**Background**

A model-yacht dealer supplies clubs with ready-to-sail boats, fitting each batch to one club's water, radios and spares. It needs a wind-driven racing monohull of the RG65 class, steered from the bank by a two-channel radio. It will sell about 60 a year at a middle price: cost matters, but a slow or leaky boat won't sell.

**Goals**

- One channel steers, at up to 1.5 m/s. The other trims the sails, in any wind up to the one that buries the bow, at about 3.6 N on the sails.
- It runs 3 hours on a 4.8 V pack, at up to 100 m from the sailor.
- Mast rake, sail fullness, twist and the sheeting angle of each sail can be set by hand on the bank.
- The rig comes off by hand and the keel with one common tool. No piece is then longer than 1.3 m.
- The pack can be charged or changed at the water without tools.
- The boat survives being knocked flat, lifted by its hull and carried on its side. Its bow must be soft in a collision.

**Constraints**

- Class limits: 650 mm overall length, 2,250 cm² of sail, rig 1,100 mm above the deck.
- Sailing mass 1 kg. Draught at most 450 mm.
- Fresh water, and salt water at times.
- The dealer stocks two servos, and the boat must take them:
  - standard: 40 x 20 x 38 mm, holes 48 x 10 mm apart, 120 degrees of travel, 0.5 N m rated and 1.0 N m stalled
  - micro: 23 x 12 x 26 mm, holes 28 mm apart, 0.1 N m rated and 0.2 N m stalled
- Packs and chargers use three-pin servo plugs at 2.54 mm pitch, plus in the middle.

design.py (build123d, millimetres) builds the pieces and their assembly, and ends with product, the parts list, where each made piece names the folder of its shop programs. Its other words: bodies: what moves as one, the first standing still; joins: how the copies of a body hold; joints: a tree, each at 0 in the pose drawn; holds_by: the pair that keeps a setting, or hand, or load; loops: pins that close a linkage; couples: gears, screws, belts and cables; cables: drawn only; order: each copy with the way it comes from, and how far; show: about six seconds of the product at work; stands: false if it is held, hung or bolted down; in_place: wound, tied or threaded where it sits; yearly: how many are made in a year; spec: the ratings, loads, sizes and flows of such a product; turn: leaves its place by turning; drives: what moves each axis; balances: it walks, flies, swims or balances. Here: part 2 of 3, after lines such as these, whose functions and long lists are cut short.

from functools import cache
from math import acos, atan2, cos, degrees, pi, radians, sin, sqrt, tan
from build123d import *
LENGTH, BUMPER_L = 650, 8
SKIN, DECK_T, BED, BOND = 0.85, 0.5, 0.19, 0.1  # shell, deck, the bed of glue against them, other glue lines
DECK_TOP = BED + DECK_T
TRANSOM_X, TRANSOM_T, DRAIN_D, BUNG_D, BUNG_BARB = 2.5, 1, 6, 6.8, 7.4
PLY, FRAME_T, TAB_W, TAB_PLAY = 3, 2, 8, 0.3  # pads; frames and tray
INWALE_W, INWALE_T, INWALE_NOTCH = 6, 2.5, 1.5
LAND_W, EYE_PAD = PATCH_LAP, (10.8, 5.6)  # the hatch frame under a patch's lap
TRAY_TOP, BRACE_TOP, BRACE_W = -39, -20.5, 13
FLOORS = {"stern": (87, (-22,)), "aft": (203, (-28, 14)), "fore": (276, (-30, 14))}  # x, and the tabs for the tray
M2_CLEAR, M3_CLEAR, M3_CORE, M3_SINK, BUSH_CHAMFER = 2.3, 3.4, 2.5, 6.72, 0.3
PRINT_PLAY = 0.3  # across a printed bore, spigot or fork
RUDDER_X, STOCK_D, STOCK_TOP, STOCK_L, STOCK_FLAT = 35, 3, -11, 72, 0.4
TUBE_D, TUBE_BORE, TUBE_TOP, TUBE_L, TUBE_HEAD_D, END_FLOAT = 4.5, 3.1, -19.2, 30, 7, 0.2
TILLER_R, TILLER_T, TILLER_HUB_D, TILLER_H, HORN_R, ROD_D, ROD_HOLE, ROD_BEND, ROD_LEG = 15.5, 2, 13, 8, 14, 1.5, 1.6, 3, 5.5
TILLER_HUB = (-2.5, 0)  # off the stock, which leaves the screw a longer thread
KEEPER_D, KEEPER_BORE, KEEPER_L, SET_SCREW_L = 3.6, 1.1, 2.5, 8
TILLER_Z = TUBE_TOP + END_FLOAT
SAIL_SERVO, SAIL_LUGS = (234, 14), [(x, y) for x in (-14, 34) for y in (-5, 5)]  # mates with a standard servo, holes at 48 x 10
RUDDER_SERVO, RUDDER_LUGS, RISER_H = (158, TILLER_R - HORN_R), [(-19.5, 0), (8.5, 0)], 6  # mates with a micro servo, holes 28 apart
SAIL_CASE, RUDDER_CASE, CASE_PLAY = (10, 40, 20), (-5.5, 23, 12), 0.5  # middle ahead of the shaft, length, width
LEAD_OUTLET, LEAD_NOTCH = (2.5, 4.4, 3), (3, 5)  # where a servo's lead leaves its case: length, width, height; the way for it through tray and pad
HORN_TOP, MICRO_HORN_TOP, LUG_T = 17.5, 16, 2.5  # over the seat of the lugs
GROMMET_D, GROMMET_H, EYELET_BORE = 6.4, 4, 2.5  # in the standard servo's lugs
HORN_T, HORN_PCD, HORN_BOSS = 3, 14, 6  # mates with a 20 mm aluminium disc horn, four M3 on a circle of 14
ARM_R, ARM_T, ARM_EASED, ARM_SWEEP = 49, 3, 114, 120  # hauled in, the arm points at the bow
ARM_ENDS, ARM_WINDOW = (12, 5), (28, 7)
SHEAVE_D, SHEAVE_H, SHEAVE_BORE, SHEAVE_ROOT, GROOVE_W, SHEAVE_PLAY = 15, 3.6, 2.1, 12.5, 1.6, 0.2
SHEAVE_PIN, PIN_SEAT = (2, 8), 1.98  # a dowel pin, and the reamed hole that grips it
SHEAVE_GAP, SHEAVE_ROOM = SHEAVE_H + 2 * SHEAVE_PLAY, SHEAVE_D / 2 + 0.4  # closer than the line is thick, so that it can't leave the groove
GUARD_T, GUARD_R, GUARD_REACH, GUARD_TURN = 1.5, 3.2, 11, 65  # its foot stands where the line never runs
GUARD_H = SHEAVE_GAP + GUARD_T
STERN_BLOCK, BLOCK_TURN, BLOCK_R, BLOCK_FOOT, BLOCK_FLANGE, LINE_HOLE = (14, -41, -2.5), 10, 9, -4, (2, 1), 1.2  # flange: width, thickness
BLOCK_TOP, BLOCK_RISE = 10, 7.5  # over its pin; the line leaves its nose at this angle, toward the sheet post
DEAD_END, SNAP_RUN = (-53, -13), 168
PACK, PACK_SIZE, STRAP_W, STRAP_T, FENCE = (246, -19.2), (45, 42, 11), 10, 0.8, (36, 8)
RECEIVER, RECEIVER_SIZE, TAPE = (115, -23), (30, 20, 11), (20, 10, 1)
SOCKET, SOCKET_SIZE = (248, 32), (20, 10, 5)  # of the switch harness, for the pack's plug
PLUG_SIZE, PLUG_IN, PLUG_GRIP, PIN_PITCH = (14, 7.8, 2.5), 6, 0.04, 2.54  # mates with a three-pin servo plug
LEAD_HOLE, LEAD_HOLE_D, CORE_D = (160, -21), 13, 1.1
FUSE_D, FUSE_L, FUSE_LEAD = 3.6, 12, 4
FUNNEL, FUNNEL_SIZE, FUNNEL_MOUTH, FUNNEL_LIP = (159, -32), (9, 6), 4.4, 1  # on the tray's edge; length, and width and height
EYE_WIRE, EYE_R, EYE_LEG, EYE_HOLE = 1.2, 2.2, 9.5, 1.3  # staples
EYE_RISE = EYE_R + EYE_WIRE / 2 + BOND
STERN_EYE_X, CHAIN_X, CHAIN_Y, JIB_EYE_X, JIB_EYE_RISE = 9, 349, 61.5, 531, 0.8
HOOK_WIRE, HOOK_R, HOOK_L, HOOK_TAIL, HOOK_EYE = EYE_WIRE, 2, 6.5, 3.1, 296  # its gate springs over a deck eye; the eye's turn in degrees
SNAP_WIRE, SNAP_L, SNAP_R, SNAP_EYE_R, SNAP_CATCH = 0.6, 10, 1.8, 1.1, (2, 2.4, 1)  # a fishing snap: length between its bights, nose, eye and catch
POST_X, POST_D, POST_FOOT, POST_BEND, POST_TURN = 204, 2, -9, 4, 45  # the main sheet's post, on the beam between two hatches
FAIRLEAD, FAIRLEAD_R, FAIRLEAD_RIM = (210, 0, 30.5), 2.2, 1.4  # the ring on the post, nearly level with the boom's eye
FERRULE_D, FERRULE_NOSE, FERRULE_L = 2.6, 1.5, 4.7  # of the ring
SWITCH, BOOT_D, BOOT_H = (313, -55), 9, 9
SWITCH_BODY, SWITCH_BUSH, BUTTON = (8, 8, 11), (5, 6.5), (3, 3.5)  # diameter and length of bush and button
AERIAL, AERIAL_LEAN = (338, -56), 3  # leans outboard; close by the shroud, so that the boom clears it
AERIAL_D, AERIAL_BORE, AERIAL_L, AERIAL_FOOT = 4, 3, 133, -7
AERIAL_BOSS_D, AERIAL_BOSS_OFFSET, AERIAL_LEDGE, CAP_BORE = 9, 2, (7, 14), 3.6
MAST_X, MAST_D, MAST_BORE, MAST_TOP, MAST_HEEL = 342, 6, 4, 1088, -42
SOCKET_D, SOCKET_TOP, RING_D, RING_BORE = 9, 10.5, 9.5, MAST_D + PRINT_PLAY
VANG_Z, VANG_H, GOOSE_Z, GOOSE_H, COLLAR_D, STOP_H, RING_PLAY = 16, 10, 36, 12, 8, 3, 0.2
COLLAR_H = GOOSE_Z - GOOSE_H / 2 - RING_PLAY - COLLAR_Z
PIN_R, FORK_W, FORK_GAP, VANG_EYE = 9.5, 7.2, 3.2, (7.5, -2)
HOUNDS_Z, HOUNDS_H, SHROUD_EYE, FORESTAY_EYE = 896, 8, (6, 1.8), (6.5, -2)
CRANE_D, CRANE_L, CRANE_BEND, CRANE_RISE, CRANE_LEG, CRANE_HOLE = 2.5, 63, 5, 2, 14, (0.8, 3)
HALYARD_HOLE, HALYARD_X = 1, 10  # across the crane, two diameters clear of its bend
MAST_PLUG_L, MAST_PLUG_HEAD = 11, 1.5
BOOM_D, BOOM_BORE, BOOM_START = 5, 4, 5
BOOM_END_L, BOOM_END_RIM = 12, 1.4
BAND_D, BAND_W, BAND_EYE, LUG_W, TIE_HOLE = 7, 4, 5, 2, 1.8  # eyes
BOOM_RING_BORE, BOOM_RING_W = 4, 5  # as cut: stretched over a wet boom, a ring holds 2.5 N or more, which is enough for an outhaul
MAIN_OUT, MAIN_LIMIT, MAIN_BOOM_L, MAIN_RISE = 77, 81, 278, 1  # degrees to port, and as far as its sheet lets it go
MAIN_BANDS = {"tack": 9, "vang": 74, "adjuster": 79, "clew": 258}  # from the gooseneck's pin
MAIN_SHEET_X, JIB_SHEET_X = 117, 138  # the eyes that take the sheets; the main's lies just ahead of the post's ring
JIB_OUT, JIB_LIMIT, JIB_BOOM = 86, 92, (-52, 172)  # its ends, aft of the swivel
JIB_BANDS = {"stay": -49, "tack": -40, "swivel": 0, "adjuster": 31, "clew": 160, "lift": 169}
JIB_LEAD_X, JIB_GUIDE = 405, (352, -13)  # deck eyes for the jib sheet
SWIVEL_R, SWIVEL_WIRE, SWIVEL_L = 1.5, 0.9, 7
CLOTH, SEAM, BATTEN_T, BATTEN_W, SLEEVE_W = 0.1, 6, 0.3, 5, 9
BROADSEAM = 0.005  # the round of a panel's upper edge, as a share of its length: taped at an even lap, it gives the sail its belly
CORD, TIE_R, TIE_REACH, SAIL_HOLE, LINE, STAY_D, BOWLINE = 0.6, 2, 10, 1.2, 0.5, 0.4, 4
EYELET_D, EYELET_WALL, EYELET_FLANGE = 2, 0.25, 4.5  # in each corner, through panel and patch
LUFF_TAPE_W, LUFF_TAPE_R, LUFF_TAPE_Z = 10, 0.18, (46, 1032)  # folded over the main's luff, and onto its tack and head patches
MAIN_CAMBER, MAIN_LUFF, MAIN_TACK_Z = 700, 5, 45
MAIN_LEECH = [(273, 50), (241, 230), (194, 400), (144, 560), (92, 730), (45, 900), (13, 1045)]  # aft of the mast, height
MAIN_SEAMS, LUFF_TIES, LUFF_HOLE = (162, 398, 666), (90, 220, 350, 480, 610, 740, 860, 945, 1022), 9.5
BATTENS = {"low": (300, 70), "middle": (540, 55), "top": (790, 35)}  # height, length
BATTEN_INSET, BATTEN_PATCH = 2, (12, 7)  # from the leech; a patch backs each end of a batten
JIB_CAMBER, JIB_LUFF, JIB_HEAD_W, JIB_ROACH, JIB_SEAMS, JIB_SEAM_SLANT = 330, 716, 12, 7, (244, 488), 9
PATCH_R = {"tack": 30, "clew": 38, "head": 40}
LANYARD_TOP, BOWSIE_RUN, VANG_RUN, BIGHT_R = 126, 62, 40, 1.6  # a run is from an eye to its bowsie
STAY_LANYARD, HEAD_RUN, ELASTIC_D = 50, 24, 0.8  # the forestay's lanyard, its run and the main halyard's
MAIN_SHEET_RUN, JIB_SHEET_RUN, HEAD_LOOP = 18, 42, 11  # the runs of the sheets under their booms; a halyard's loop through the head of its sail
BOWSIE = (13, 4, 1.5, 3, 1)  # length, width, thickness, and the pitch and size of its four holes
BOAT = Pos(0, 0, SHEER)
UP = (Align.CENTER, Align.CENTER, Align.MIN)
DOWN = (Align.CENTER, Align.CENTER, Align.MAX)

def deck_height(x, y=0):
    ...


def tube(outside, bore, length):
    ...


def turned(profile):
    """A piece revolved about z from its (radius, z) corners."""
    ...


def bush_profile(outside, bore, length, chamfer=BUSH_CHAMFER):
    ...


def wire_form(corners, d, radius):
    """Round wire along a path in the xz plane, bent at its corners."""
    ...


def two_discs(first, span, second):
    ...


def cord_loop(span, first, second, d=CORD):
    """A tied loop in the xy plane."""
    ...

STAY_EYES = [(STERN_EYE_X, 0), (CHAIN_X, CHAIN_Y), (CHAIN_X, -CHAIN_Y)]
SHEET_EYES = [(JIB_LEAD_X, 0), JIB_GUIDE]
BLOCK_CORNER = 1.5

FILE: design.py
def make_tiller():
    reach = Vector(0, TILLER_R) - Vector(TILLER_HUB)
    with BuildPart() as part:
        with BuildSketch():
            with Locations(TILLER_HUB):
                add(two_discs(TILLER_HUB_D / 2, reach.length, 2.6), rotation=degrees(atan2(reach.Y, reach.X)))
        extrude(amount=TILLER_T)
        with Locations(TILLER_HUB):
            Cylinder(TILLER_HUB_D / 2, TILLER_H, align=UP)
        Cylinder(TUBE_BORE / 2, TILLER_H, align=UP, mode=Mode.SUBTRACT)
        with Locations((0, TILLER_R)):
            Cylinder(ROD_HOLE / 2, TILLER_T, align=UP, mode=Mode.SUBTRACT)
        with BuildSketch(Plane.YZ):  # M3
            with Locations((0, TILLER_H / 2)):
                Circle(1.5)
        extrude(amount=-TILLER_HUB_D, mode=Mode.SUBTRACT)
    return part.part


ROD_L = RUDDER_SERVO[0] - RUDDER_X


def make_pushrod():
    return wire_form([(0, -ROD_LEG), (0, ROD_BEND), (ROD_L, ROD_BEND), (ROD_L, -ROD_LEG)], ROD_D, ROD_BEND)


def make_pushrod_keeper():
    return tube(KEEPER_D, KEEPER_BORE, KEEPER_L)


# ======== Sheet drive
HORN_HOLES = [(HORN_PCD / 2 * cos(radians(a)), HORN_PCD / 2 * sin(radians(a))) for a in range(45, 360, 90)]


GUARD_SCREW = Pos(ARM_R, 0) * Rot(0, 0, GUARD_TURN) * Pos(GUARD_REACH, 0)


def make_sail_arm():
    with BuildPart() as part:
        with BuildSketch():
            add(two_discs(ARM_ENDS[0], ARM_R, ARM_ENDS[1]))
            with Locations((ARM_R, 0)):
                add(two_discs(ARM_ENDS[1] - 0.5, GUARD_REACH, GUARD_R + 0.5), rotation=GUARD_TURN)
                Circle(PIN_SEAT / 2, mode=Mode.SUBTRACT)
            Circle(HORN_BOSS / 2 + 0.15, mode=Mode.SUBTRACT)
            with Locations(GUARD_SCREW):
                Circle(M2_CLEAR / 2, mode=Mode.SUBTRACT)
            with Locations((ARM_R / 2 + 1, 0)):
                SlotOverall(*ARM_WINDOW, mode=Mode.SUBTRACT)
        extrude(amount=ARM_T)
        with Locations(*[(x, y, ARM_T) for x, y in HORN_HOLES]):  # flush, since the line passes over them
            CounterSinkHole(M3_CLEAR / 2, M3_SINK / 2, counter_sink_angle=90)
    return part.part


def make_sheave():
    r, root, bore, rim = SHEAVE_D / 2, SHEAVE_ROOT / 2, SHEAVE_BORE / 2, (SHEAVE_H - GROOVE_W) / 2
    groove = [(r, rim), (root, rim), (root, rim + GROOVE_W), (r, rim + GROOVE_W)]
    return turned([(bore, BUSH_CHAMFER), (bore + BUSH_CHAMFER, 0), (r, 0), *groove, (r, SHEAVE_H), (bore + BUSH_CHAMFER, SHEAVE_H), (bore, SHEAVE_H - BUSH_CHAMFER)])


def make_sheave_guard():
    """A cheek over the arm's sheave that takes the top of its pin, on a foot toward +x that keeps the line in the groove."""
    with BuildPart() as part:
        with BuildSketch():
            add(two_discs(GUARD_R + 0.8, GUARD_REACH, GUARD_R))
            Circle((SHEAVE_PIN[0] + PRINT_PLAY) / 2, mode=Mode.SUBTRACT)
            with Locations((GUARD_REACH, 0)):
                Circle(M2_CLEAR / 2, mode=Mode.SUBTRACT)
        extrude(amount=GUARD_H)
        Cylinder(SHEAVE_ROOM, SHEAVE_GAP, align=UP, mode=Mode.SUBTRACT)
    return part.part


LINE_R = (SHEAVE_ROOT + LINE) / 2  # where the line lies on a sheave


def make_stern_block():
    """Turns the sail line up through the deck. A leader pushed into its nose follows the hood round the sheave; that close hole keeps the water out."""
    deck, width = DECK_TOP + BOND - STERN_BLOCK[2], SHEAVE_PIN[1]
    with BuildPart() as part:
        with BuildSketch(Plane.XZ) as side:
            with Locations((0, BLOCK_FOOT)):
                Rectangle(2 * BLOCK_R, BLOCK_TOP - BLOCK_FOOT, align=(Align.CENTER, Align.MIN))
            fillet(side.vertices().group_by(Axis.Y)[-1].sort_by(Axis.X)[0], BLOCK_TOP - deck - BLOCK_FLANGE[1])
            fillet(side.vertices().group_by(Axis.Y)[-1].sort_by(Axis.X)[-1], 1)
        extrude(amount=width, both=True)
        with BuildSketch(Plane.XY.offset(BLOCK_FOOT)):
            RectangleRounded(2 * BLOCK_R, width, BLOCK_CORNER)
        extrude(amount=2 * BLOCK_R, mode=Mode.INTERSECT)
        with BuildSketch(Plane.XY.offset(deck)):  # flange
            RectangleRounded(2 * (BLOCK_R + BLOCK_FLANGE[0]), width + 2 * BLOCK_FLANGE[0], BLOCK_CORNER + BLOCK_FLANGE[0])
        extrude(amount=BLOCK_FLANGE[1])
        with BuildSketch(Plane.XZ):  # open below
            with Locations((0, -SHEAVE_ROOM)):
                SlotCenterToCenter(2 * SHEAVE_ROOM, 2 * SHEAVE_ROOM, rotation=90)
        extrude(amount=SHEAVE_GAP / 2, both=True, mode=Mode.SUBTRACT)
        Cylinder((SHEAVE_PIN[0] + PRINT_PLAY) / 2, width, rotation=(90, 0, 0), mode=Mode.SUBTRACT)
        with Locations(Rot(0, -BLOCK_RISE, 0) * Pos(BLOCK_R, 0, LINE_R)):
            Cylinder(LINE_HOLE / 2, 2 * BLOCK_R, rotation=(0, 90, 0), mode=Mode.SUBTRACT)
    return part.part


def make_hook():
    """An open crook round the origin, and a closed eye further along x."""
    with BuildPart() as part:
        with BuildLine() as path:
            Line((HOOK_TAIL, HOOK_R), (0, HOOK_R))
            CenterArc((0, 0), HOOK_R, 90, 180)
            Line((0, -HOOK_R), (HOOK_L, -HOOK_R))
            CenterArc((HOOK_L, 0), HOOK_R, -90, HOOK_EYE)
        with BuildSketch(Plane((HOOK_TAIL, HOOK_R, 0), z_dir=(-1, 0, 0))):
            Circle(HOOK_WIRE / 2)
        sweep(path=path.wire())
    return part.part


def make_snap():
    """A shut loop round the origin, and an eye further along x. A finger presses its straight tongue out of the catch with about 4 N, and it springs 3 mm open."""
    eye = SNAP_L - SNAP_R - SNAP_EYE_R
    neck, waist = eye - SNAP_EYE_R, SNAP_WIRE
    loop = cord_loop(neck - waist - SNAP_WIRE, SNAP_R, waist, SNAP_WIRE)
    with BuildPart() as part:
        add(loop)
        with Locations((eye, 0, 0)):
            Torus(SNAP_EYE_R, SNAP_WIRE / 2)
        with Locations((neck, 0, 0)):
            Box(*SNAP_CATCH, align=(Align.MAX, Align.CENTER, Align.CENTER))
    return part.part


POST_REACH = (FAIRLEAD[0] - POST_X) / sin(radians(POST_TURN))  # from its knee to the foot of the ring
POST_KNEE = FAIRLEAD[2] - FAIRLEAD_R - POST_REACH * cos(radians(POST_TURN))


def make_sheet_post():
    """Its head leans forward over the hatch's border. It gives about 1 mm at 14 N, so that a full haul never ends hard."""
    head, turn = POST_REACH - FERRULE_NOSE, radians(POST_TURN)
    return wire_form([(0, POST_FOOT), (0, POST_KNEE), (head * sin(turn), POST_KNEE + head * cos(turn))], POST_D, POST_BEND)


def make_sheet_fairlead():
    """A fishing rod's tip ring, about x, on a slanting ferrule."""
    r, bore, end = FERRULE_D / 2, (POST_D + BOND) / 2, -FERRULE_NOSE - FERRULE_L
    ferrule = turned([(0, 0), (FAIRLEAD_RIM / 3, 0), (r, 0.3 - FERRULE_NOSE), (r, end), (bore, end), (bore, -FERRULE_NOSE), (0, -FERRULE_NOSE)])
    with BuildPart() as part:
        Torus(FAIRLEAD_R, FAIRLEAD_RIM / 2, rotation=(0, 90, 0))
        add(Pos(0, 0, -FAIRLEAD_R) * Rot(0, POST_TURN, 0) * ferrule)
    return part.part


def make_deck_eye():
    with BuildPart() as part:
        with BuildLine(Plane.XZ) as path:
            Line((-EYE_R, -EYE_LEG), (-EYE_R, 0))
            CenterArc((0, 0), EYE_R, 180, -180)
            Line((EYE_R, 0), (EYE_R, -EYE_LEG))
        with BuildSketch(Plane((-EYE_R, 0, -EYE_LEG))):
            Circle(EYE_WIRE / 2)
        sweep(path=path.wire())
    return part.part


def make_aerial_tube():
    return tube(AERIAL_D, AERIAL_BORE, AERIAL_L)


def make_aerial_cap():
    return turned([(CAP_BORE / 2, -6), (2.8, -6), (2.8, 0.4), (2, 1.2), (0, 1.2), (0, 0), (CAP_BORE / 2, 0)])


def make_drain_bung():
    """The transom squeezes its neck by an eighth, and its barb stands behind."""
    r, neck = DRAIN_D / 2, BUNG_D / 2
    return turned([(0, -2.4), (r + 2, -2.4), (r + 2, 0), (neck, 0), (neck, TRANSOM_T + 0.3), (BUNG_BARB / 2, TRANSOM_T + 0.8), (r - 0.5, 5), (0, 5)])


# ======== Bought radio gear
SAIL_OUTLET_Z, RUDDER_OUTLET_Z = -22, -13  # under the seat of the lugs


def make_sail_servo():
    (middle, length, width), lug = SAIL_CASE, (GROMMET_H - LUG_T) / 2
    with BuildPart() as part:
        with BuildSketch(Plane.XY.offset(lug - 27)):
            with Locations((middle, 0)):
                RectangleRounded(length, width, 1.5)
        extrude(amount=36)
        with BuildSketch(Plane.XY.offset(lug)):  # lugs
            with Locations((middle, 0)):
                RectangleRounded(55, width - 2, 1.5)
        extrude(amount=LUG_T)
        with Locations(*SAIL_LUGS):  # the rubber grommets and brass eyelets that it is sold with
            Cylinder(GROMMET_D / 2, GROMMET_H, align=UP)
            Cylinder(EYELET_BORE / 2, GROMMET_H, align=UP, mode=Mode.SUBTRACT)
        with BuildSketch(Plane.XY.offset(lug + 9)):  # gear cover
            with Locations((7, 0)):
                SlotOverall(30, 16)
        extrude(amount=2)
        with Locations((middle - length / 2, 0, SAIL_OUTLET_Z)):
            Box(*LEAD_OUTLET, align=(Align.MAX, Align.CENTER, Align.CENTER))
        with Locations((0, 0, 6)):
            Cylinder(3.03, 6, align=UP, mode=Mode.SUBTRACT)
    return part.part


def make_sail_servo_output():
    """The splined shaft with its aluminium disc horn."""
    with BuildPart() as part:
        add(turned([(0, 6.1), (3, 6.1), (3, 12.3), (4.5, 12.3), (4.5, HORN_TOP - HORN_T), (10, HORN_TOP - HORN_T), (10, HORN_TOP), (HORN_BOSS / 2, HORN_TOP),
                    (HORN_BOSS / 2, HORN_TOP + 1.5), (HORN_BOSS / 2 - 0.5, HORN_TOP + 2), (0, HORN_TOP + 2)]))
        with Locations(*[(x, y, HORN_TOP) for x, y in HORN_HOLES]):  # M3
            Cylinder(1.5, HORN_T, align=DOWN, mode=Mode.SUBTRACT)
    return part.part


def make_rudder_servo():
    middle, length, width = RUDDER_CASE
    with BuildPart() as part:
        with Locations((middle, 0, -16)):
            Box(length, width, 22.5, align=UP)
        with BuildSketch():  # lugs
            with Locations((middle, 0)):
                RectangleRounded(32.6, width - 0.4, 1)
            with Locations(*RUDDER_LUGS):
                Circle(1.15, mode=Mode.SUBTRACT)
        extrude(amount=LUG_T)
        with BuildSketch(Plane.XY.offset(6.5)):  # gear cover
            Circle(5.7)
            with Locations((-6, 0)):
                Circle(2.8)
        extrude(amount=4)
        with Locations((middle - length / 2, 0, RUDDER_OUTLET_Z)):
            Box(*LEAD_OUTLET, align=(Align.MAX, Align.CENTER, Align.CENTER))
        with Locations((0, 0, 6.5)):
            Cylinder(2.43, 4, align=UP, mode=Mode.SUBTRACT)
    return part.part


def make_rudder_servo_output():
    """The splined shaft with its single-arm horn, whose holes are opened for the pushrod."""
    with BuildPart() as part:
        add(turned([(0, 6.6), (2.4, 6.6), (2.4, 11), (3.5, 11), (3.5, MICRO_HORN_TOP), (1.9, MICRO_HORN_TOP), (1.5, MICRO_HORN_TOP + 1), (0, MICRO_HORN_TOP + 1)]))
        with BuildSketch(Plane.XY.offset(MICRO_HORN_TOP)):
            add(two_discs(3.4, HORN_R, 2.2), rotation=90)
            with Locations((0, HORN_R), (0, HORN_R - 3), (0, HORN_R - 6)):
                Circle(ROD_HOLE / 2, mode=Mode.SUBTRACT)
        extrude(amount=-TILLER_T)
    return part.part


def make_battery():
    """Four AAA cells side by side in a shrink sleeve."""
    length, width, high = PACK_SIZE
    with BuildPart() as part:
        with BuildSketch(Plane.YZ):
            with Locations((0, high / 2)):
                SlotOverall(width, high)
        extrude(amount=length / 2, both=True)
    return part.part


def make_fuse():
    with BuildPart() as part:
        Cylinder(FUSE_D / 2, FUSE_L, align=DOWN)
        chamfer(part.edges().filter_by(GeomType.CIRCLE), 0.8)
    return part.part


def make_battery_strap():
    length, high = PACK_SIZE[0], PACK_SIZE[2] + FRAME_T
    with BuildPart() as part:
        with BuildSketch(Plane.XZ):
            with Locations((0, high / 2 - FRAME_T)):
                RectangleRounded(length + 2 * STRAP_T, high + 2 * STRAP_T, STRAP_T)
                Rectangle(length, high, mode=Mode.SUBTRACT)
        extrude(amount=STRAP_W / 2, both=True)
    return part.part


SOCKET_YS = (-6, 0, 6)  # sails, rudder, supply


def make_receiver():
    length, width, high = RECEIVER_SIZE
    with BuildPart() as part:
        with BuildSketch():
            RectangleRounded(length, width, 1.5)
        extrude(amount=high)
        with Locations(*[(length / 2, y, high / 2) for y in SOCKET_YS]):
            Box(2 * PLUG_IN, PLUG_SIZE[2] - PLUG_GRIP, PLUG_SIZE[1], mode=Mode.SUBTRACT)
    return part.part


def make_foam_tape():
    with BuildPart() as part:
        Box(*TAPE, align=UP)
    return part.part


def make_switch():
    """Its shoulder bears under the hatch frame."""
    with BuildPart() as part:
        Box(*SWITCH_BODY, align=DOWN)
        Cylinder(SWITCH_BUSH[0] / 2, SWITCH_BUSH[1], align=UP)  # M5 x 0.5
        Cylinder(BUTTON[0] / 2, SWITCH_BUSH[1] + BUTTON[1], align=UP)
    return part.part


BOOT_NUT = SWITCH_BUSH[1] - FRAME_T - DECK_TOP  # so much of the bush stands over the deck


def make_switch_boot():
    """A rubber cap with the switch's nut moulded into it."""
    r, bore, top = BOOT_D / 2, SWITCH_BUSH[0] / 2, BOOT_NUT + BUTTON[1] + 0.3
    return turned([(bore, 0), (r, 0), (r, BOOT_NUT), (bore + 0.9, BOOT_NUT + 1), (bore + 0.6, BOOT_H - 1), (bore - 0.6, BOOT_H), (0, BOOT_H), (0, top), (bore - 0.5, top), (bore, BOOT_NUT + 0.5)])


def make_battery_socket():
    length, width, high = SOCKET_SIZE
    with BuildPart() as part:
        Box(length, width, high, align=UP)
        with Locations((length / 2, 0, high / 2)):
            Box(2 * PLUG_IN, PLUG_SIZE[1], PLUG_SIZE[2] - PLUG_GRIP, mode=Mode.SUBTRACT)
    return part.part


def make_plug():
    with BuildPart() as part:
        Box(*PLUG_SIZE, align=(Align.MIN, Align.CENTER, Align.CENTER))
        chamfer(part.edges().filter_by(Axis.X).group_by(Axis.Z)[-1], 0.5)  # its key
    return part.part


# ======== Spars and their fittings
def make_mast():
    return tube(MAST_D, MAST_BORE, MAST_TOP - MAST_HEEL)


def make_main_boom():
    return tube(BOOM_D, BOOM_BORE, MAIN_BOOM_L)


def make_jib_boom():
    return tube(BOOM_D, BOOM_BORE, JIB_BOOM[1] - JIB_BOOM[0])


def make_mast_collar():
    return turned(bush_profile(COLLAR_D, MAST_D + BOND, COLLAR_H))


def make_stop_collar():
    return turned(bush_profile(COLLAR_D, MAST_D + BOND, STOP_H))


def make_mast_plug():
    r, bore = MAST_BORE / 2 - BOND / 2, CRANE_D / 2 + BOND / 2
    return turned([(bore, -MAST_PLUG_L), (r - 0.3, -MAST_PLUG_L), (r, 0.3 - MAST_PLUG_L), (r, 0), (MAST_D / 2, 0), (MAST_D / 2, MAST_PLUG_HEAD),
                   (bore + BUSH_CHAMFER, MAST_PLUG_HEAD), (bore, MAST_PLUG_HEAD - BUSH_CHAMFER)])


CRANE_TOP = MAST_TOP + MAST_PLUG_HEAD + CRANE_BEND + 1
CRANE = Pos(MAST_X, 0, CRANE_TOP) * Rot(0, 0, 180)
CRANE_REACH = CRANE_L + CRANE_BEND


def along_crane(run):
    return run * cos(radians(CRANE_RISE)), 0, run * sin(radians(CRANE_RISE))


def make_crane():
    x, _, z = along_crane(CRANE_REACH)
    with BuildPart() as part:
        add(wire_form([(0, -CRANE_LEG - CRANE_BEND), (0, 0), (x, z)], CRANE_D, CRANE_BEND))
        with Locations(Pos(along_crane(CRANE_REACH - CRANE_HOLE[1])) * Rot(0, -CRANE_RISE, 0)):  # for the backstay
            Cylinder(CRANE_HOLE[0] / 2, 2 * CRANE_D, mode=Mode.SUBTRACT)
        with Locations(along_crane(HALYARD_X)):
            Cylinder(HALYARD_HOLE / 2, 2 * CRANE_D, rotation=(90, 0, 0), mode=Mode.SUBTRACT)
    return part.part


def make_vang_ring():
    with BuildPart() as part:
        with BuildSketch(Plane.XZ.shift_origin((0, 0, VANG_EYE[1]))):
            add(two_discs(2.8, VANG_EYE[0], BAND_W / 2))
            with Locations((VANG_EYE[0], 0)):
                Circle(TIE_HOLE / 2, mode=Mode.SUBTRACT)
        extrude(amount=LUG_W / 2, both=True)
        Cylinder(RING_D / 2, VANG_H)
        Cylinder(RING_BORE / 2, VANG_H, mode=Mode.SUBTRACT)
    return part.part


def make_hounds():
    with BuildPart() as part:
        with BuildSketch(Plane.XZ) as lug:
            Rectangle(FORESTAY_EYE[0] + 2.2, HOUNDS_H, align=(Align.MIN, Align.CENTER))
            fillet(lug.vertices().group_by(Axis.X)[-1], 2)
            with Locations(SHROUD_EYE, FORESTAY_EYE):
                Circle(TIE_HOLE / 2, mode=Mode.SUBTRACT)
        extrude(amount=LUG_W / 2, both=True)
        Cylinder(COLLAR_D / 2, HOUNDS_H)
        Cylinder(RING_BORE / 2, HOUNDS_H, mode=Mode.SUBTRACT)
    return part.part


def make_gooseneck():
    with BuildPart() as part:
        with BuildSketch(Plane.XZ):
            add(two_discs(GOOSE_H / 2 - 0.5, PIN_R, 3.2))
            split(bisect_by=Plane.YZ)
            with Locations((PIN_R, 0)):
                Circle(M2_CLEAR / 2, mode=Mode.SUBTRACT)
        extrude(amount=FORK_W / 2, both=True)
        with Locations((PIN_R + 1.5, 0, 0)):
            Box(10, FORK_GAP, GOOSE_H, mode=Mode.SUBTRACT)
        Cylinder(RING_D / 2, GOOSE_H)
        Cylinder(RING_BORE / 2, GOOSE_H, mode=Mode.SUBTRACT)
    return part.part


def make_boom_end():
    r = (BOOM_BORE - PRINT_PLAY) / 2
    with BuildPart() as part:
        with BuildSketch(Plane.XZ):
            with Locations((1, 0)):
                SlotOverall(BOOM_D + 2, BOOM_D - 0.2)
            Circle(M2_CLEAR / 2, mode=Mode.SUBTRACT)
        extrude(amount=(FORK_GAP - PRINT_PLAY) / 2, both=True)
        with BuildSketch():
            neck, tip = BOOM_START - BOOM_END_RIM, BOOM_START + BOOM_END_L
            Polygon((neck, 0), (tip, 0), (tip, r - 0.4), (tip - 0.4, r), (BOOM_START, r), (BOOM_START, BOOM_D / 2), (neck, BOOM_D / 2), align=None)
        revolve(axis=Axis.X)
    return part.part


def make_boom_band():
    """A band round the boom (along x) with an eye above it."""
    with BuildPart() as part:
        with BuildSketch(Plane.XZ):
            with Locations((0, BAND_EYE / 2)):
                SlotOverall(BAND_EYE + BAND_W, BAND_W, rotation=90)
            with Locations((0, BAND_EYE)):
                Circle(TIE_HOLE / 2, mode=Mode.SUBTRACT)
        extrude(amount=LUG_W / 2, both=True)
        Cylinder(BAND_D / 2, BAND_W, rotation=(0, 90, 0))
        Cylinder((BOOM_D + PRINT_PLAY) / 2, BAND_W, rotation=(0, 90, 0), mode=Mode.SUBTRACT)
    return part.part


def make_sheet_eye():
    """A band round the boom (along x) with an eye under it, whose hole runs along the boom: the sheet is as long on either tack."""
    with BuildPart() as part:
        with BuildSketch(Plane.YZ):
            with Locations((0, -BAND_EYE / 2)):
                SlotOverall(BAND_EYE + BAND_W, BAND_W, rotation=90)
            with Locations((0, -BAND_EYE)):
                Circle(TIE_HOLE / 2, mode=Mode.SUBTRACT)
        extrude(amount=LUG_W / 2, both=True)
        Cylinder(BAND_D / 2, BAND_W, rotation=(0, 90, 0))
        Cylinder((BOOM_D + PRINT_PLAY) / 2, BAND_W, rotation=(0, 90, 0), mode=Mode.SUBTRACT)
    return part.part


def make_boom_ring():
    return tube(BAND_D, BOOM_RING_BORE, BOOM_RING_W)


def make_bowsie():
    length, width, thickness, pitch, hole = BOWSIE
    with BuildPart() as part:
        with BuildSketch():
            SlotOverall(length, width)
            with GridLocations(pitch, 1, 4, 1):
                Circle(hole / 2, mode=Mode.SUBTRACT)
        extrude(amount=thickness)
    return part.part


def make_swivel_body():
    """The barrel, over its eye at the origin."""
    with BuildPart() as part:
        Torus(SWIVEL_R, SWIVEL_WIRE / 2, rotation=(0, 90, 0))
        with Locations((0, 0, SWIVEL_R)):
            Cylinder(1.4, SWIVEL_L - 2 * SWIVEL_R - 0.7, align=UP)
        with Locations((0, 0, SWIVEL_R + 0.8)):
            Cylinder(1.03, 1, align=UP, mode=Mode.SUBTRACT)
            Cylinder(0.53, 3, align=UP, mode=Mode.SUBTRACT)
    return part.part


def make_swivel_stem():
    with BuildPart() as part:
        with Locations((0, 0, SWIVEL_L)):
            Torus(SWIVEL_R, SWIVEL_WIRE / 2, rotation=(90, 0, 0))
        with Locations((0, 0, SWIVEL_R + 0.85)):
            Cylinder(1, 0.9, align=UP)
            Cylinder(0.5, SWIVEL_L - 2 * SWIVEL_R - 0.8, align=UP)
    return part.part


# ======== Where the rig stands
def spot(place, *point):
    return (place * Pos(*point)).position


def heading(place, *way):
    return list(spot(place, *way) - place.position)


MAIN = Pos(MAST_X, 0, 0) * Rot(0, 0, 180 - MAIN_OUT)  # x aft under the boom, z up the mast
MAIN_SPAR = Pos(PIN_R, 0, GOOSE_Z) * Rot(0, -MAIN_RISE, 0)  # in MAIN: x along the boom
TIE_RISE = BAND_EYE + TIE_REACH  # from a boom's axis to the eye of a sail's corner
MAIN_CORNERS = [spot(MAIN_SPAR, MAIN_BANDS[corner], 0, TIE_RISE - lean) for corner, lean in (("tack", 0.4), ("clew", 0))]
VANG_ENDS = Vector(VANG_EYE[0], 0, VANG_Z + VANG_EYE[1]), spot(MAIN_SPAR, MAIN_BANDS["vang"], 0, -BAND_EYE)

JIB_EYE_Z = round(deck_height(JIB_EYE_X), 1) + JIB_EYE_RISE
JIB_FOOT = Vector(JIB_EYE_X, 0, JIB_EYE_Z)
JIB_TOP = Vector(MAST_X + FORESTAY_EYE[0], 0, HOUNDS_Z + FORESTAY_EYE[1])
JIB_AXIS = (JIB_TOP - JIB_FOOT).normalized()
JIB_SWING = Pos(JIB_FOOT) * Location((0, 0, 0), tuple(JIB_AXIS), -JIB_OUT) * Pos(-JIB_FOOT)
SWIVEL = Plane(JIB_FOOT + JIB_AXIS * (EYE_R - EYE_WIRE / 2 - SWIVEL_WIRE / 2 + SWIVEL_R - 0.02), x_dir=(JIB_AXIS.Z, 0, -JIB_AXIS.X), z_dir=JIB_AXIS).location
SWIVEL_SNAP_Z = SWIVEL_L + SWIVEL_R - SWIVEL_WIRE / 2 - SNAP_WIRE / 2 - 0.02  # the snap's lowest point, in SWIVEL
JIB_SNAP = SWIVEL * Plane((0, 0, SWIVEL_SNAP_Z + SNAP_L - SNAP_R), x_dir=(0, 0, -1), z_dir=(1, 0, 0)).location
JIB_PIVOT = spot(JIB_SNAP, -SNAP_R - 0.2, 0, 0) + Vector(0, 0, BAND_EYE)
JIB_SPAR = Pos(JIB_PIVOT) * Rot(0, 0, 180)  # amidships: x aft along the boom
STAY_FOOT = Vector(JIB_BANDS["stay"], 0, BAND_EYE)  # in JIB_SPAR
STAY_TOP = spot(JIB_SPAR.inverse(), JIB_TOP)
JIB_RAKE = degrees(atan2(STAY_TOP.X - STAY_FOOT.X, STAY_TOP.Z - STAY_FOOT.Z))
JIB_CLOTH = Pos(STAY_FOOT) * Rot(0, JIB_RAKE, 0)  # in JIB_SPAR: z up the forestay
JIB_CORNERS = [spot(JIB_CLOTH.inverse(), JIB_BANDS[corner], 0, TIE_RISE - lean) for corner, lean in (("tack", 0.2), ("clew", 0))]
JIB = JIB_SWING * JIB_SPAR


# ======== Sails. The cloth is limp and fills to either side. Each sail is drawn as the wind lays it, as part of a cylinder
# through its luff and the eye at its clew, with the broadseams lying open; layers count to leeward
def camber_centre(chord, radius):
    luff, clew = chord
    return (luff + clew) / 2, sqrt(radius ** 2 - ((clew - luff) / 2) ** 2)

def on_sail(sail, x, z, layer=0):
    _, chord, radius = SAILS[sail]
    cx, cy = camber_centre(chord, radius)
    return Vector(x, cy - sqrt((radius + layer * CLOTH) ** 2 - (x - cx) ** 2), z)


def cloth_place(sail, x, z, layer):
    """On a sail: x aft along the cloth, y up, z to leeward."""
    at, (cx, cy) = on_sail(sail, x, z, layer), camber_centre(*SAILS[sail][1:])
    lee = Vector(at.X - cx, at.Y - cy, 0)
    return Plane(at, x_dir=Vector(0, 0, 1).cross(lee), z_dir=lee).location


MAIN_HEAD_EYE, JIB_HEAD_EYE = (HALYARD_X, MAIN_LEECH[-1][1] - 7), (7.5, JIB_LUFF - 8)
MAIN_EYELETS = [*((p.X, p.Z, 1) for p in MAIN_CORNERS), (*MAIN_HEAD_EYE, 2)]  # tack, clew and head: x, z, and the layer between panel and patch
JIB_EYELETS = [*((p.X, p.Z, 1) for p in JIB_CORNERS), (*JIB_HEAD_EYE, 1)]


@cache
def main_outline():
    with BuildSketch() as cut:
        with BuildLine():
            Spline(*MAIN_LEECH)
            Polyline(MAIN_LEECH[-1], (MAIN_LUFF, MAIN_LEECH[-1][1]), (MAIN_LUFF, MAIN_TACK_Z), MAIN_LEECH[0])
        make_face()
        with Locations(*[(LUFF_HOLE, z) for z in LUFF_TIES]):
            Circle(SAIL_HOLE / 2, mode=Mode.SUBTRACT)
        with Locations(*[eye[:2] for eye in MAIN_EYELETS]):
            Circle(EYELET_D / 2, mode=Mode.SUBTRACT)
    return cut.sketch


def jib_points():
    tack, clew = JIB_CORNERS
    return (0.5, tack.Z - 7), (clew.X + 6, clew.Z - 4), (JIB_HEAD_W, JIB_LUFF), (0.5, JIB_LUFF)


@cache
def jib_outline():
    tack, clew, peak, head = jib_points()
    with BuildSketch() as cut:
        with BuildLine():
            SagittaArc(clew, peak, -JIB_ROACH)
            Polyline(peak, head, tack, clew)
        make_face()
        with Locations(*[eye[:2] for eye in JIB_EYELETS]):
            Circle(EYELET_D / 2, mode=Mode.SUBTRACT)
    return cut.sketch


SAILS = {"main": (main_outline, (MAIN_LUFF, MAIN_CORNERS[1].X), MAIN_CAMBER), "jib": (jib_outline, (0, JIB_CORNERS[1].X), JIB_CAMBER)}


def cloth(sail, region, layer, thickness=CLOTH):
    """What lies within region of a sail's outline, cambered."""
    outline, chord, radius = SAILS[sail]
    outline, inner = outline(), radius + layer * CLOTH
    with BuildPart() as part:
        with BuildSketch(Plane.XY.offset(-10)):
            with Locations(camber_centre(chord, radius)):
                Circle(inner + thickness)
                Circle(inner, mode=Mode.SUBTRACT)
        extrude(amount=MAST_TOP)
        with BuildSketch(Plane.XZ):
            add(outline)
            add(region, mode=Mode.INTERSECT)
        extrude(amount=60, both=True, mode=Mode.INTERSECT)
    return part.part


def panel(sail, seams, k, slant=0):
    """The k-th panel from the foot; neighbours lap at their seams."""
    low, high, rise = (-100, *seams)[k] - SEAM / 2, (*seams, MAST_TOP)[k] + SEAM / 2, LENGTH * tan(radians(slant))
    top = [Vector(0, high), Vector(LENGTH, high + rise)]
    if k < len(seams):
        top[1] = max((v.center() for v in SAILS[sail][0]().intersect(Edge.make_line(*top)).vertices()), key=lambda p: p.X) + Vector(1, rise / LENGTH)
    with BuildSketch() as region:
        with BuildLine():
            SagittaArc(*top, BROADSEAM * (top[1] - top[0]).length)
            Polyline(top[1], (LENGTH + 1, top[1].Y), (LENGTH + 1, low + rise), (0, low), top[0])
        make_face()
    return cloth(sail, region.sketch, k % 2)


def corner_patch(sail, corner, point, layer):
    return cloth(sail, Pos(point) * Circle(PATCH_R[corner]), layer)


def batten_ends(which):
    z, length = BATTENS[which]
    leech = main_outline().intersect(Edge.make_line((0, z), (LENGTH, z))).edges()[-1].bounding_box().max.X
    return leech - BATTEN_INSET - length, leech - BATTEN_INSET


def batten(which, layer):
    z, length = BATTENS[which]
    return cloth("main", Pos(sum(batten_ends(which)) / 2, z) * RectangleRounded(length, BATTEN_W, 1), layer, BATTEN_T)


def panel_at(z):
    return sum(z > seam for seam in MAIN_SEAMS)


def batten_patch_places():
    """To windward of the cloth: over each batten's inner end, and just inside the leech."""
    return [cloth_place("main", x - back, z, panel_at(z) % 2 - 1.2) for which, (z, _) in BATTENS.items() for x, back in zip(batten_ends(which), (0, BATTEN_PATCH[0] / 2 - 1))]


def make_batten_patch():
    with BuildPart() as part:
        with BuildSketch():
            SlotOverall(*BATTEN_PATCH)
        extrude(amount=CLOTH)
    return part.part


def make_eyelet():
    """As set: its barrel is rolled over onto the far side of two plies."""
    r, bore, flange, face = EYELET_D / 2, EYELET_D / 2 - EYELET_WALL, EYELET_FLANGE / 2, CLOTH + EYELET_WALL
    with BuildPart() as part:
        with BuildSketch(Plane.XZ) as section:
            Polygon((bore, -face), (flange, -face), (flange, -CLOTH), (r, -CLOTH), (r, CLOTH), (flange, CLOTH), (flange, face), (bore, face), align=None)
            fillet(section.vertices().group_by(Axis.X)[0], EYELET_WALL)
        revolve(axis=Axis.Z)
    return part.part


def make_main_foot_panel():
    return panel("main", MAIN_SEAMS, 0)


def make_main_lower_panel():
    return panel("main", MAIN_SEAMS, 1)


def make_main_upper_panel():
    return panel("main", MAIN_SEAMS, 2)


def make_main_head_panel():
    return panel("main", MAIN_SEAMS, 3)


def make_main_tack_patch():
    return corner_patch("main", "tack", (MAIN_LUFF, MAIN_TACK_Z), 1)


def make_main_clew_patch():
    return corner_patch("main", "clew", MAIN_LEECH[0], 1)


def make_main_head_patch():
    return corner_patch("main", "head", (MAIN_LUFF, MAIN_LEECH[-1][1]), 2)


def make_low_batten():
    return batten("low", 2)


def make_middle_batten():
    return batten("middle", 1)


def make_top_batten():
    return batten("top", 2)


def make_jib_foot_panel():
    return panel("jib", JIB_SEAMS, 0, JIB_SEAM_SLANT)


def make_jib_middle_panel():
    return panel("jib", JIB_SEAMS, 1, JIB_SEAM_SLANT)


def make_jib_head_panel():
    return panel("jib", JIB_SEAMS, 2, JIB_SEAM_SLANT)


def make_jib_tack_patch():
    return corner_patch("jib", "tack", jib_points()[0], 1)


def make_jib_clew_patch():
    return corner_patch("jib", "clew", jib_points()[1], 1)


def make_jib_head_patch():
    return corner_patch("jib", "head", jib_points()[3], 1)


SLEEVE_Z = (jib_points()[0][1] + PATCH_R["tack"] + 2, JIB_LUFF - PATCH_R["head"] - 2)
SLEEVE_R = STAY_D / 2 + 0.02
SLEEVE_TURN = degrees(atan2(on_sail("jib", SLEEVE_W, 0).Y, SLEEVE_W))


def folded_tape(radius, width, length, holes=()):
    """Folded about z, with both leaves toward +x. holes: (x, z), through both."""
    with BuildPart() as part:
        with BuildSketch():
            Circle(radius + CLOTH)
            Rectangle(width, 2 * (radius + CLOTH), align=(Align.MIN, Align.CENTER))
            Circle(radius, mode=Mode.SUBTRACT)
            Rectangle(width, 2 * radius, align=(Align.MIN, Align.CENTER), mode=Mode.SUBTRACT)
        extrude(amount=length)
        for x, z in holes:
            with Locations((x, 0, z)):
                Cylinder(SAIL_HOLE / 2, width, rotation=(90, 0, 0), mode=Mode.SUBTRACT)
    return part.part


def make_luff_sleeve():
    """A tape folded round the forestay and over the jib's luff."""
    return folded_tape(SLEEVE_R, SLEEVE_W, SLEEVE_Z[1] - SLEEVE_Z[0])


LUFF_EDGE, LUFF_EYE, LUFF_INNER = (on_sail("main", x, 0, 1.5) for x in (MAIN_LUFF, LUFF_HOLE, MAIN_LUFF + LUFF_TAPE_W))
LUFF_TAPE = Plane(LUFF_EDGE + Vector(0, 0, LUFF_TAPE_Z[0]), x_dir=LUFF_INNER - LUFF_EDGE, z_dir=(0, 0, 1)).location  # in MAIN
LUFF_TAPE_HOLES = [((LUFF_EYE - LUFF_EDGE).length, z - LUFF_TAPE_Z[0]) for z in LUFF_TIES]


def make_luff_tape():
    """Each luff tie bears on three plies, behind a folded edge."""
    return folded_tape(LUFF_TAPE_R, LUFF_TAPE_W, LUFF_TAPE_Z[1] - LUFF_TAPE_Z[0], LUFF_TAPE_HOLES)


# ======== Cordage that is tied once and stays
LUG_BIGHT, SAIL_BIGHT, EYELET_BIGHT = 0.35, (SAIL_HOLE - CORD) / 2 - 0.03, (EYELET_D - CORD) / 2 - EYELET_WALL - 0.03  # how far a taut cord lies off the middle of an eye
SAIL_TURN = 1.4  # radius of a tie where it passes through a sail


def make_luff_tie():
    return cord_loop(LUFF_EYE.length - SAIL_BIGHT - SAIL_TURN, MAST_D / 2 + CORD / 2 + 0.05, SAIL_TURN)


def make_corner_tie():
    return cord_loop(TIE_REACH - LUG_BIGHT - EYELET_BIGHT - TIE_R - SAIL_TURN, TIE_R, SAIL_TURN)


STAY_L = (STAY_TOP - STAY_FOOT).length - STAY_LANYARD


def make_forestay():
    """Along z from the eye on the jib boom to its lanyard, with a bowline at each end."""
    bowline, knot = cord_loop(BOWLINE, TIE_R, 0.6), LUG_BIGHT + TIE_R + BOWLINE + 0.6
    with BuildPart() as part:
        with Locations((0, 0, knot)):
            Cylinder(STAY_D / 2, STAY_L - 2 * knot, align=UP)
        add(Plane((0, 0, LUG_BIGHT + TIE_R), x_dir=(0, 0, 1), z_dir=(1, 0, 0)).location * bowline)
        add(Plane((0, 0, STAY_L - LUG_BIGHT - TIE_R), x_dir=(0, 0, -1), z_dir=(0, 1, 0)).location * bowline)
    return part.part


def hook_place(crook, toward):
    """A hook whose crook passes along y through that point."""
    way = (toward - crook).normalized()
    return Plane(crook + way * HOOK_R, x_dir=way, z_dir=way.cross(Vector(0, 1, 0))).location


def loop_place(eye, toward, bight=LUG_BIGHT):
    """A loop that hangs in an eye whose hole runs along y."""
    way = (toward - eye).normalized()
    return Plane(eye + way * (bight + TIE_R), x_dir=way, z_dir=way.cross(Vector(0, 1, 0))).location


# ======== Standard parts
def screw(d, length, head, high, drive):
    with BuildPart() as part:
        Cylinder(head / 2, high, align=UP)
        fillet(part.edges().sort_by(Axis.Z)[-1], high / 3)
        Cylinder(d / 2, length, align=DOWN)
        with BuildSketch(Plane.XY.offset(high)):
            if drive == "socket":
                RegularPolygon(1.25, 6, major_radius=False)
            else:
                Rectangle(2, 0.5)
                Rectangle(0.5, 2)
        extrude(amount=-high / 2, mode=Mode.SUBTRACT)
    return part.part


def make_horn_screw():
    with BuildPart() as part:
        add(turned([(0, 0), (M3_SINK / 2, 0), (1.5, 1.5 - M3_SINK / 2), (1.5, -ARM_T - HORN_T), (0, -ARM_T - HORN_T)]))
        with BuildSketch():
            RegularPolygon(1, 6, major_radius=False)
        extrude(amount=-1.1, mode=Mode.SUBTRACT)
    return part.part


def make_set_screw():
    with BuildPart() as part:
        Cylinder(1.5, SET_SCREW_L, align=DOWN)
        chamfer(part.edges().sort_by(Axis.Z)[0], 0.35)
        with BuildSketch():
            RegularPolygon(0.75, 6, major_radius=False)
        extrude(amount=-2, mode=Mode.SUBTRACT)
    return part.part


def make_sheave_pin():
    with BuildPart() as part:
        Cylinder(SHEAVE_PIN[0] / 2, SHEAVE_PIN[1], align=UP)
        chamfer(part.edges().filter_by(GeomType.CIRCLE), 0.2)
    return part.part


def make_lock_nut():
    with BuildPart() as part:
        with BuildSketch():
            RegularPolygon(2, 6, major_radius=False)
        extrude(amount=1.6)
        with Locations((0, 0, 1.6)):  # nylon insert
            Cone(1.9, 1.6, 0.6, align=UP)
        Cylinder(1, 2.2, align=UP, mode=Mode.SUBTRACT)
    return part.part


# ======== Places of the gear
ARM_Z = TRAY_TOP + HORN_TOP
ARM = Pos(*SAIL_SERVO, ARM_Z) * Rot(0, 0, -ARM_EASED)
MICRO = Pos(*RUDDER_SERVO, TRAY_TOP + RISER_H)
ROD = Pos(RUDDER_X, TILLER_R, TILLER_Z + TILLER_T)
ARM_TIP = ARM * Pos(ARM_R, 0, ARM_T)
BLOCK = Pos(STERN_BLOCK) * Rot(0, 0, BLOCK_TURN)
SHEAVES = [ARM_TIP * Pos(0, 0, SHEAVE_GAP / 2), BLOCK * Rot(90, 0, 0)]  # their middles
RX, SOCKET_AT = Pos(*RECEIVER, TRAY_TOP + TAPE[2]), Pos(*SOCKET, TRAY_TOP + TAPE[2]) * Rot(0, 0, 180)
SWITCH_AT = Pos(*SWITCH, -FRAME_T)
PLUGS = [*(RX * Pos(RECEIVER_SIZE[0] / 2 - PLUG_IN, y, RECEIVER_SIZE[2] / 2) * Rot(90, 0, 0) for y in SOCKET_YS),
         SOCKET_AT * Pos(SOCKET_SIZE[0] / 2 - PLUG_IN, 0, SOCKET_SIZE[2] / 2)]
ACROSS = Rot(0, 0, 90)
SHEET_DECK = [round(deck_height(*eye), 1) for eye in SHEET_EYES]
EYES = [*(Pos(x, y, DECK_TOP + EYE_RISE) for x, y in STAY_EYES), Pos(JIB_FOOT), *(Pos(x, y, z + EYE_RISE) * ACROSS for (x, y), z in zip(SHEET_EYES, SHEET_DECK))]
EYE_PADS = [*(Pos(x, y, -under - PLY) for (x, y), under in zip(STAY_EYES, (FRAME_T, INWALE_T, INWALE_T))),
            Pos(JIB_LEAD_X, 0, round(deck_height(JIB_LEAD_X, EYE_PAD[0] / 2), 2) - DECK_T - BOND / 2 - PLY) * ACROSS]
# The snap that joins sail line, sheets and elastic runs 160 mm over the aft deck, from the stern block toward the ring of the sheet post
BLOCK_NOSE = BLOCK * Rot(0, -BLOCK_RISE, 0) * Pos(0, 0, LINE_R)
TRACK = (Vector(FAIRLEAD) - BLOCK_NOSE.position).normalized()
SHEET_SNAP = Plane(BLOCK_NOSE.position + TRACK * (SNAP_RUN + SNAP_L - SNAP_R), x_dir=-TRACK, z_dir=TRACK.cross(Vector(0, 0, 1)).cross(TRACK)).location
PACK_END = Vector(PACK[0] - PACK_SIZE[0] / 2, PACK[1] + 12, TRAY_TOP + PACK_SIZE[2] / 2)
FUSE_ENDS = [PACK_END - Vector(along, 0, 0) for along in (FUSE_LEAD, FUSE_LEAD + FUSE_L)]
AERIAL_AT = Pos(*AERIAL, DECK_TOP) * Rot(AERIAL_LEAN, 0, 0) * Pos(0, 0, AERIAL_FOOT - 1)
GUIDE_Z = TRAY_TOP + FUNNEL_SIZE[1] / 2
GUIDE_WAY = AERIAL[1] + (DECK_TOP - GUIDE_Z) * tan(radians(AERIAL_LEAN)), GUIDE_Z  # y and z of its run through the floors, under the aerial tube's axis
ALONG_X, HANG = Rot(0, 90, 0), Rot(180, 0, 0)


# ======== Lines and leads. A stop is (body, point) or (body, point, direction)
FORE, AFT, RISING, DOWNWARD = (1, 0, 0), (-1, 0, 0), (0, 0, 1), (0, 0, -1)


def cable(d, finish, *stops):
    return {"d": d, "finish": finish, "through": [[body, list(spot(BOAT, Vector(point))), *(list(Vector(way).normalized()) for way in rest)] for body, point, *rest in stops]}


def taut(d, finish, start, end):
    way = Vector(end[1]) - Vector(start[1])
    return cable(d, finish, (*start, way), (*end, way))


def lead(d, finish, *stops):
    return cable(d, finish, *[("hull", *stop) for stop in stops])


SHROUD_TOP = Vector(MAST_X + SHROUD_EYE[0], 0, HOUNDS_Z + SHROUD_EYE[1])
STAY_TOPS = [spot(CRANE, along_crane(CRANE_REACH - CRANE_HOLE[1])) - Vector(0, 0, CRANE_D / 2), *(SHROUD_TOP + Vector(0, side * (LUG_W / 2 + 0.3), 0) for side in (1, -1))]
STAY_HOOKS = [hook_place(spot(eye, 0, 0, EYE_R - (EYE_WIRE + HOOK_WIRE) / 2 - 0.05), top) for eye, top in zip(EYES, STAY_TOPS)]
STAYS = [(spot(hook, HOOK_L + HOOK_R, 0, 0), top) for hook, top in zip(STAY_HOOKS, STAY_TOPS)]


def at_height(foot, top, z):
    return foot + (top - foot) * ((z - foot.Z) / (top.Z - foot.Z))


def tackle(d, finish, start, eye, across=(0, 1, 0), run=BOWSIE_RUN, lug=BIGHT_R, before=(), bight_r=BIGHT_R):
    """A line that can be set, and its bowsie's place. It comes by the stops before to its start, weaves through three holes of the bowsie,
    turns through an eye whose hole runs across, and comes back to a knot in the fourth hole.
    The middle of its bight lies lug short of the eye."""
    (body, point), (_, _, thickness, pitch, _) = eye, BOWSIE
    way = (start[1] - point).normalized()
    bight = Plane(point + way * lug, x_dir=way, z_dir=way.cross(Vector(across)).cross(way)).location
    place = bight * Pos(run, 0, 0)
    hole = lambda x, side: [(body, spot(place, x * pitch, 0, face * side * thickness / 2), heading(place, 0, 0, side)) for face in (-1, 1)]
    back = -thickness / 2 - pitch / 2
    return cable(d, finish, *before, (*start, -way), (body, spot(place, 2 * pitch, 0, back), -way), *hole(1.5, 1), *hole(0.5, -1), *hole(-0.5, 1),
                 (body, spot(place, -pitch, 0, -back), -way),
                 *((body, spot(bight, x, 0, z), heading(bight, -z, 0, x)) for x, z in ((0, bight_r), (-bight_r, 0), (0, -bight_r))),
                 (body, spot(place, -2 * pitch, 0, back), way), *hole(-1.5, 1)), place * Pos(0, 0, -thickness / 2)


def halyard(body, head, eye, **words):
    """From a knotted loop through the eyelet at a sail's head, up through an eye aloft, and back to its bowsie."""
    r, leg = 0.9, HEAD_LOOP - 3
    turns = [(HEAD_LOOP, 0, (0, -1, 0.4)), (leg, r, (0, -1, 0)), (r, r, (0, -1, 0)), (0, 0, (0, 0, -1)), (r, -r, (0, 1, 0)), (leg, -r, (0, 1, 0))]
    loop = [(body, spot(head, 0, EYELET_BIGHT + y, z), heading(head, *way)) for y, z, way in turns]
    return tackle(LINE, "white fabric", loop[0][:2], ("hull", eye), before=loop, **words)


def through_eye(k):
    return "hull", spot(EYES[k], 0, 0, EYE_R - EYE_WIRE / 2 - 1), FORE


SNAP_EYE = spot(SHEET_SNAP, SNAP_L - SNAP_R - SNAP_WIRE / 2 - LINE / 2, 0, 0)  # where the sail line and the elastic are knotted on


def sail_line():
    """From a knot behind the stern floor to the arm's sheave, which doubles its travel; and from there up through the stern block to the eye of the sheets' snap."""
    knot, centre, under = Vector(FLOORS["stern"][0], *DEAD_END), SHEAVES[0].position, spot(BLOCK, 0, 0, -LINE_R)
    ways = [Vector(v.X, v.Y, 0).normalized() for v in (centre - knot, under - centre)]
    middle = (ways[0] - ways[1]).normalized()
    bight = [("sail arm", centre + Vector(way.Y, -way.X, 0) * (LINE_R + 0.05), way) for way in (ways[0], Vector(-middle.Y, middle.X, 0), ways[1])]
    block = [("hull", spot(BLOCK, x * LINE_R, 0, z * LINE_R), heading(BLOCK, z, 0, -x)) for x, z in ((0, -1), (-1, 0))]
    return ([("hull", knot, FORE), ("hull", knot + Vector(FRAME_T, 0, 0), FORE), ("hull", knot + Vector(FRAME_T + 3, 0.4, 0), ways[0]), *bight[:2]],
            [*bight[1:], *block, *(("hull", spot(BLOCK_NOSE, x, 0, 0), TRACK) for x in (0, BLOCK_R + 1)),
             ("hull", SNAP_EYE - TRACK + Vector(0, 0, 0.8), TRACK), ("hull", SNAP_EYE, DOWNWARD)])


STANDING_PART, HAULING_PART = sail_line()


def sheet(turn, leads, body, spar, x, bands, run):
    """A sheet stays with the rig. A loop at one end is rove through its leads and shut into the snap, turn degrees to port of its nose. The other end passes
    the eye under the boom, runs forward to a bonded band and comes back to a bowsie, which sets its length and grips the harder the more it is pulled."""
    eye, forward, nose = spot(spar, x, 0, -BAND_EYE), Vector(heading(spar, -1, 0, 0)), spot(SHEET_SNAP * Rot(0, 0, turn), SNAP_WIRE / 2 + LINE / 2 - SNAP_R, 0, 0)
    last, mouth = leads[-1][1], eye - forward * LUG_W + Vector(heading(spar, 0, 1, 0))
    out, under = (mouth - last).normalized(), Vector(0, 0, 1)
    snap = [("hull", SNAP_EYE + TRACK - under, TRACK), ("hull", nose - TRACK - under, TRACK), ("hull", nose, RISING), ("hull", nose + TRACK + under, leads[0][1] - nose)]
    way = [*HAULING_PART, *snap, *leads, ("hull", last + Vector(2, 0, 0) + out * 2, out), (body, mouth - out * 2, out), (body, eye - forward * LUG_W / 2, forward)]
    return tackle(LINE, "white fabric", (body, eye + forward * LUG_W), (body, spot(spar, bands["adjuster"], 0, -BAND_EYE)), heading(spar, 0, 1, 0), run, before=way)


TACKLES, BOWSIES = zip(
    *(tackle(LINE, "#dcebb4 fabric", ("hull", at_height(foot, top, LANYARD_TOP)), ("hull", foot), (1, 0, 0), BOWSIE_RUN - HOOK_L - HOOK_R, 0) for foot, top in STAYS),  # lanyards of the stays
    halyard("jib", JIB * JIB_CLOTH * cloth_place("jib", *JIB_EYELETS[-1]), JIB_TOP, run=BOWSIE_RUN + BOWSIE[0]),
    tackle(STAY_D, "grey paint", ("hull", JIB_TOP + Vector(0, LUG_W / 2 + 0.3, 0)), ("jib", spot(JIB, JIB_BANDS["lift"], 0, BAND_EYE)), heading(JIB, 0, 1, 0)),  # topping lift
    tackle(LINE, "#dcebb4 fabric", ("vang ring", spot(MAIN, VANG_ENDS[0] + Vector(BAND_W / 2, 0, 0.5))), ("mainsail", spot(MAIN, VANG_ENDS[1])), heading(MAIN, 0, 1, 0), VANG_RUN),  # vang
    tackle(LINE, "white fabric", ("jib", spot(JIB * JIB_CLOTH, 0, -CLOTH, STAY_L - LUG_BIGHT)), ("hull", JIB_TOP), run=HEAD_RUN),  # forestay's lanyard, which sets the rake
    halyard("mainsail", MAIN * cloth_place("main", *MAIN_EYELETS[-1]), spot(CRANE, along_crane(HALYARD_X)), run=HEAD_RUN, lug=CRANE_D - 0.15, bight_r=CRANE_D),  # through the hole in the crane
    sheet(20, [("hull", Vector(FAIRLEAD), FORE)], "mainsail", MAIN * MAIN_SPAR, MAIN_SHEET_X, MAIN_BANDS, MAIN_SHEET_RUN),
    sheet(-20, [through_eye(5), through_eye(4)], "jib", JIB, JIB_SHEET_X, JIB_BANDS, JIB_SHEET_RUN),
)


def plug_tail(k, pin):
    return spot(PLUGS[k], PLUG_SIZE[0], pin, 0)


ELASTIC_REST = (JIB_LEAD_X + 15, JIB_GUIDE[1] / 2 - 2)
RIGGING = [
    *(taut(STAY_D, "grey paint", ("hull", at_height(foot, top, LANYARD_TOP)), ("hull", top)) for foot, top in STAYS),  # backstay and shrouds
    *TACKLES,
    cable(LINE, "white fabric", *STANDING_PART),
    # Elastic cord, 240 free and 340 to 500 as it runs: 0.3 to 0.6 N draw the sail line out of the hull, so that no slack lies among the gear
    cable(ELASTIC_D, "white rubber", ("hull", SNAP_EYE + TRACK * 0.7, DOWNWARD), ("hull", SNAP_EYE + Vector(3, -1.5, -2), through_eye(5)[1] - SNAP_EYE),
          ("hull", through_eye(5)[1] - Vector(0, 0.7, 0.7), FORE),
          ("hull", (*ELASTIC_REST, deck_height(*ELASTIC_REST) + ELASTIC_D), FORE), ("hull", JIB_FOOT + Vector(-EYE_R, 0, 0.3), FORE)),
]
SWITCH_TAIL, SOCKET_TAIL = spot(SWITCH_AT, 0, 0, -SWITCH_BODY[2]), SOCKET_AT * Pos(-SOCKET_SIZE[0] / 2, 0, SOCKET_SIZE[2] / 2)
POLES = [("red rubber", 0), ("black rubber", PIN_PITCH)]  # y in every plug and socket, as the three-pin servo standard has it: plus in the middle, minus at +y, pulses at -y
CORES = [("#e07818 rubber", -1), ("red rubber", 0), ("#4a2c18 rubber", 1)]  # pulses, plus, minus


def servo_lead(socket, *way):
    """Three cores side by side, from the servo's case, up through the tray, to its plug."""
    return [lead(CORE_D, finish, *((Vector(point) + Vector(across) * (k * CORE_D * 1.05), toward) for point, toward, across in way),
                 (plug_tail(socket, k * PIN_PITCH), AFT)) for finish, k in CORES]
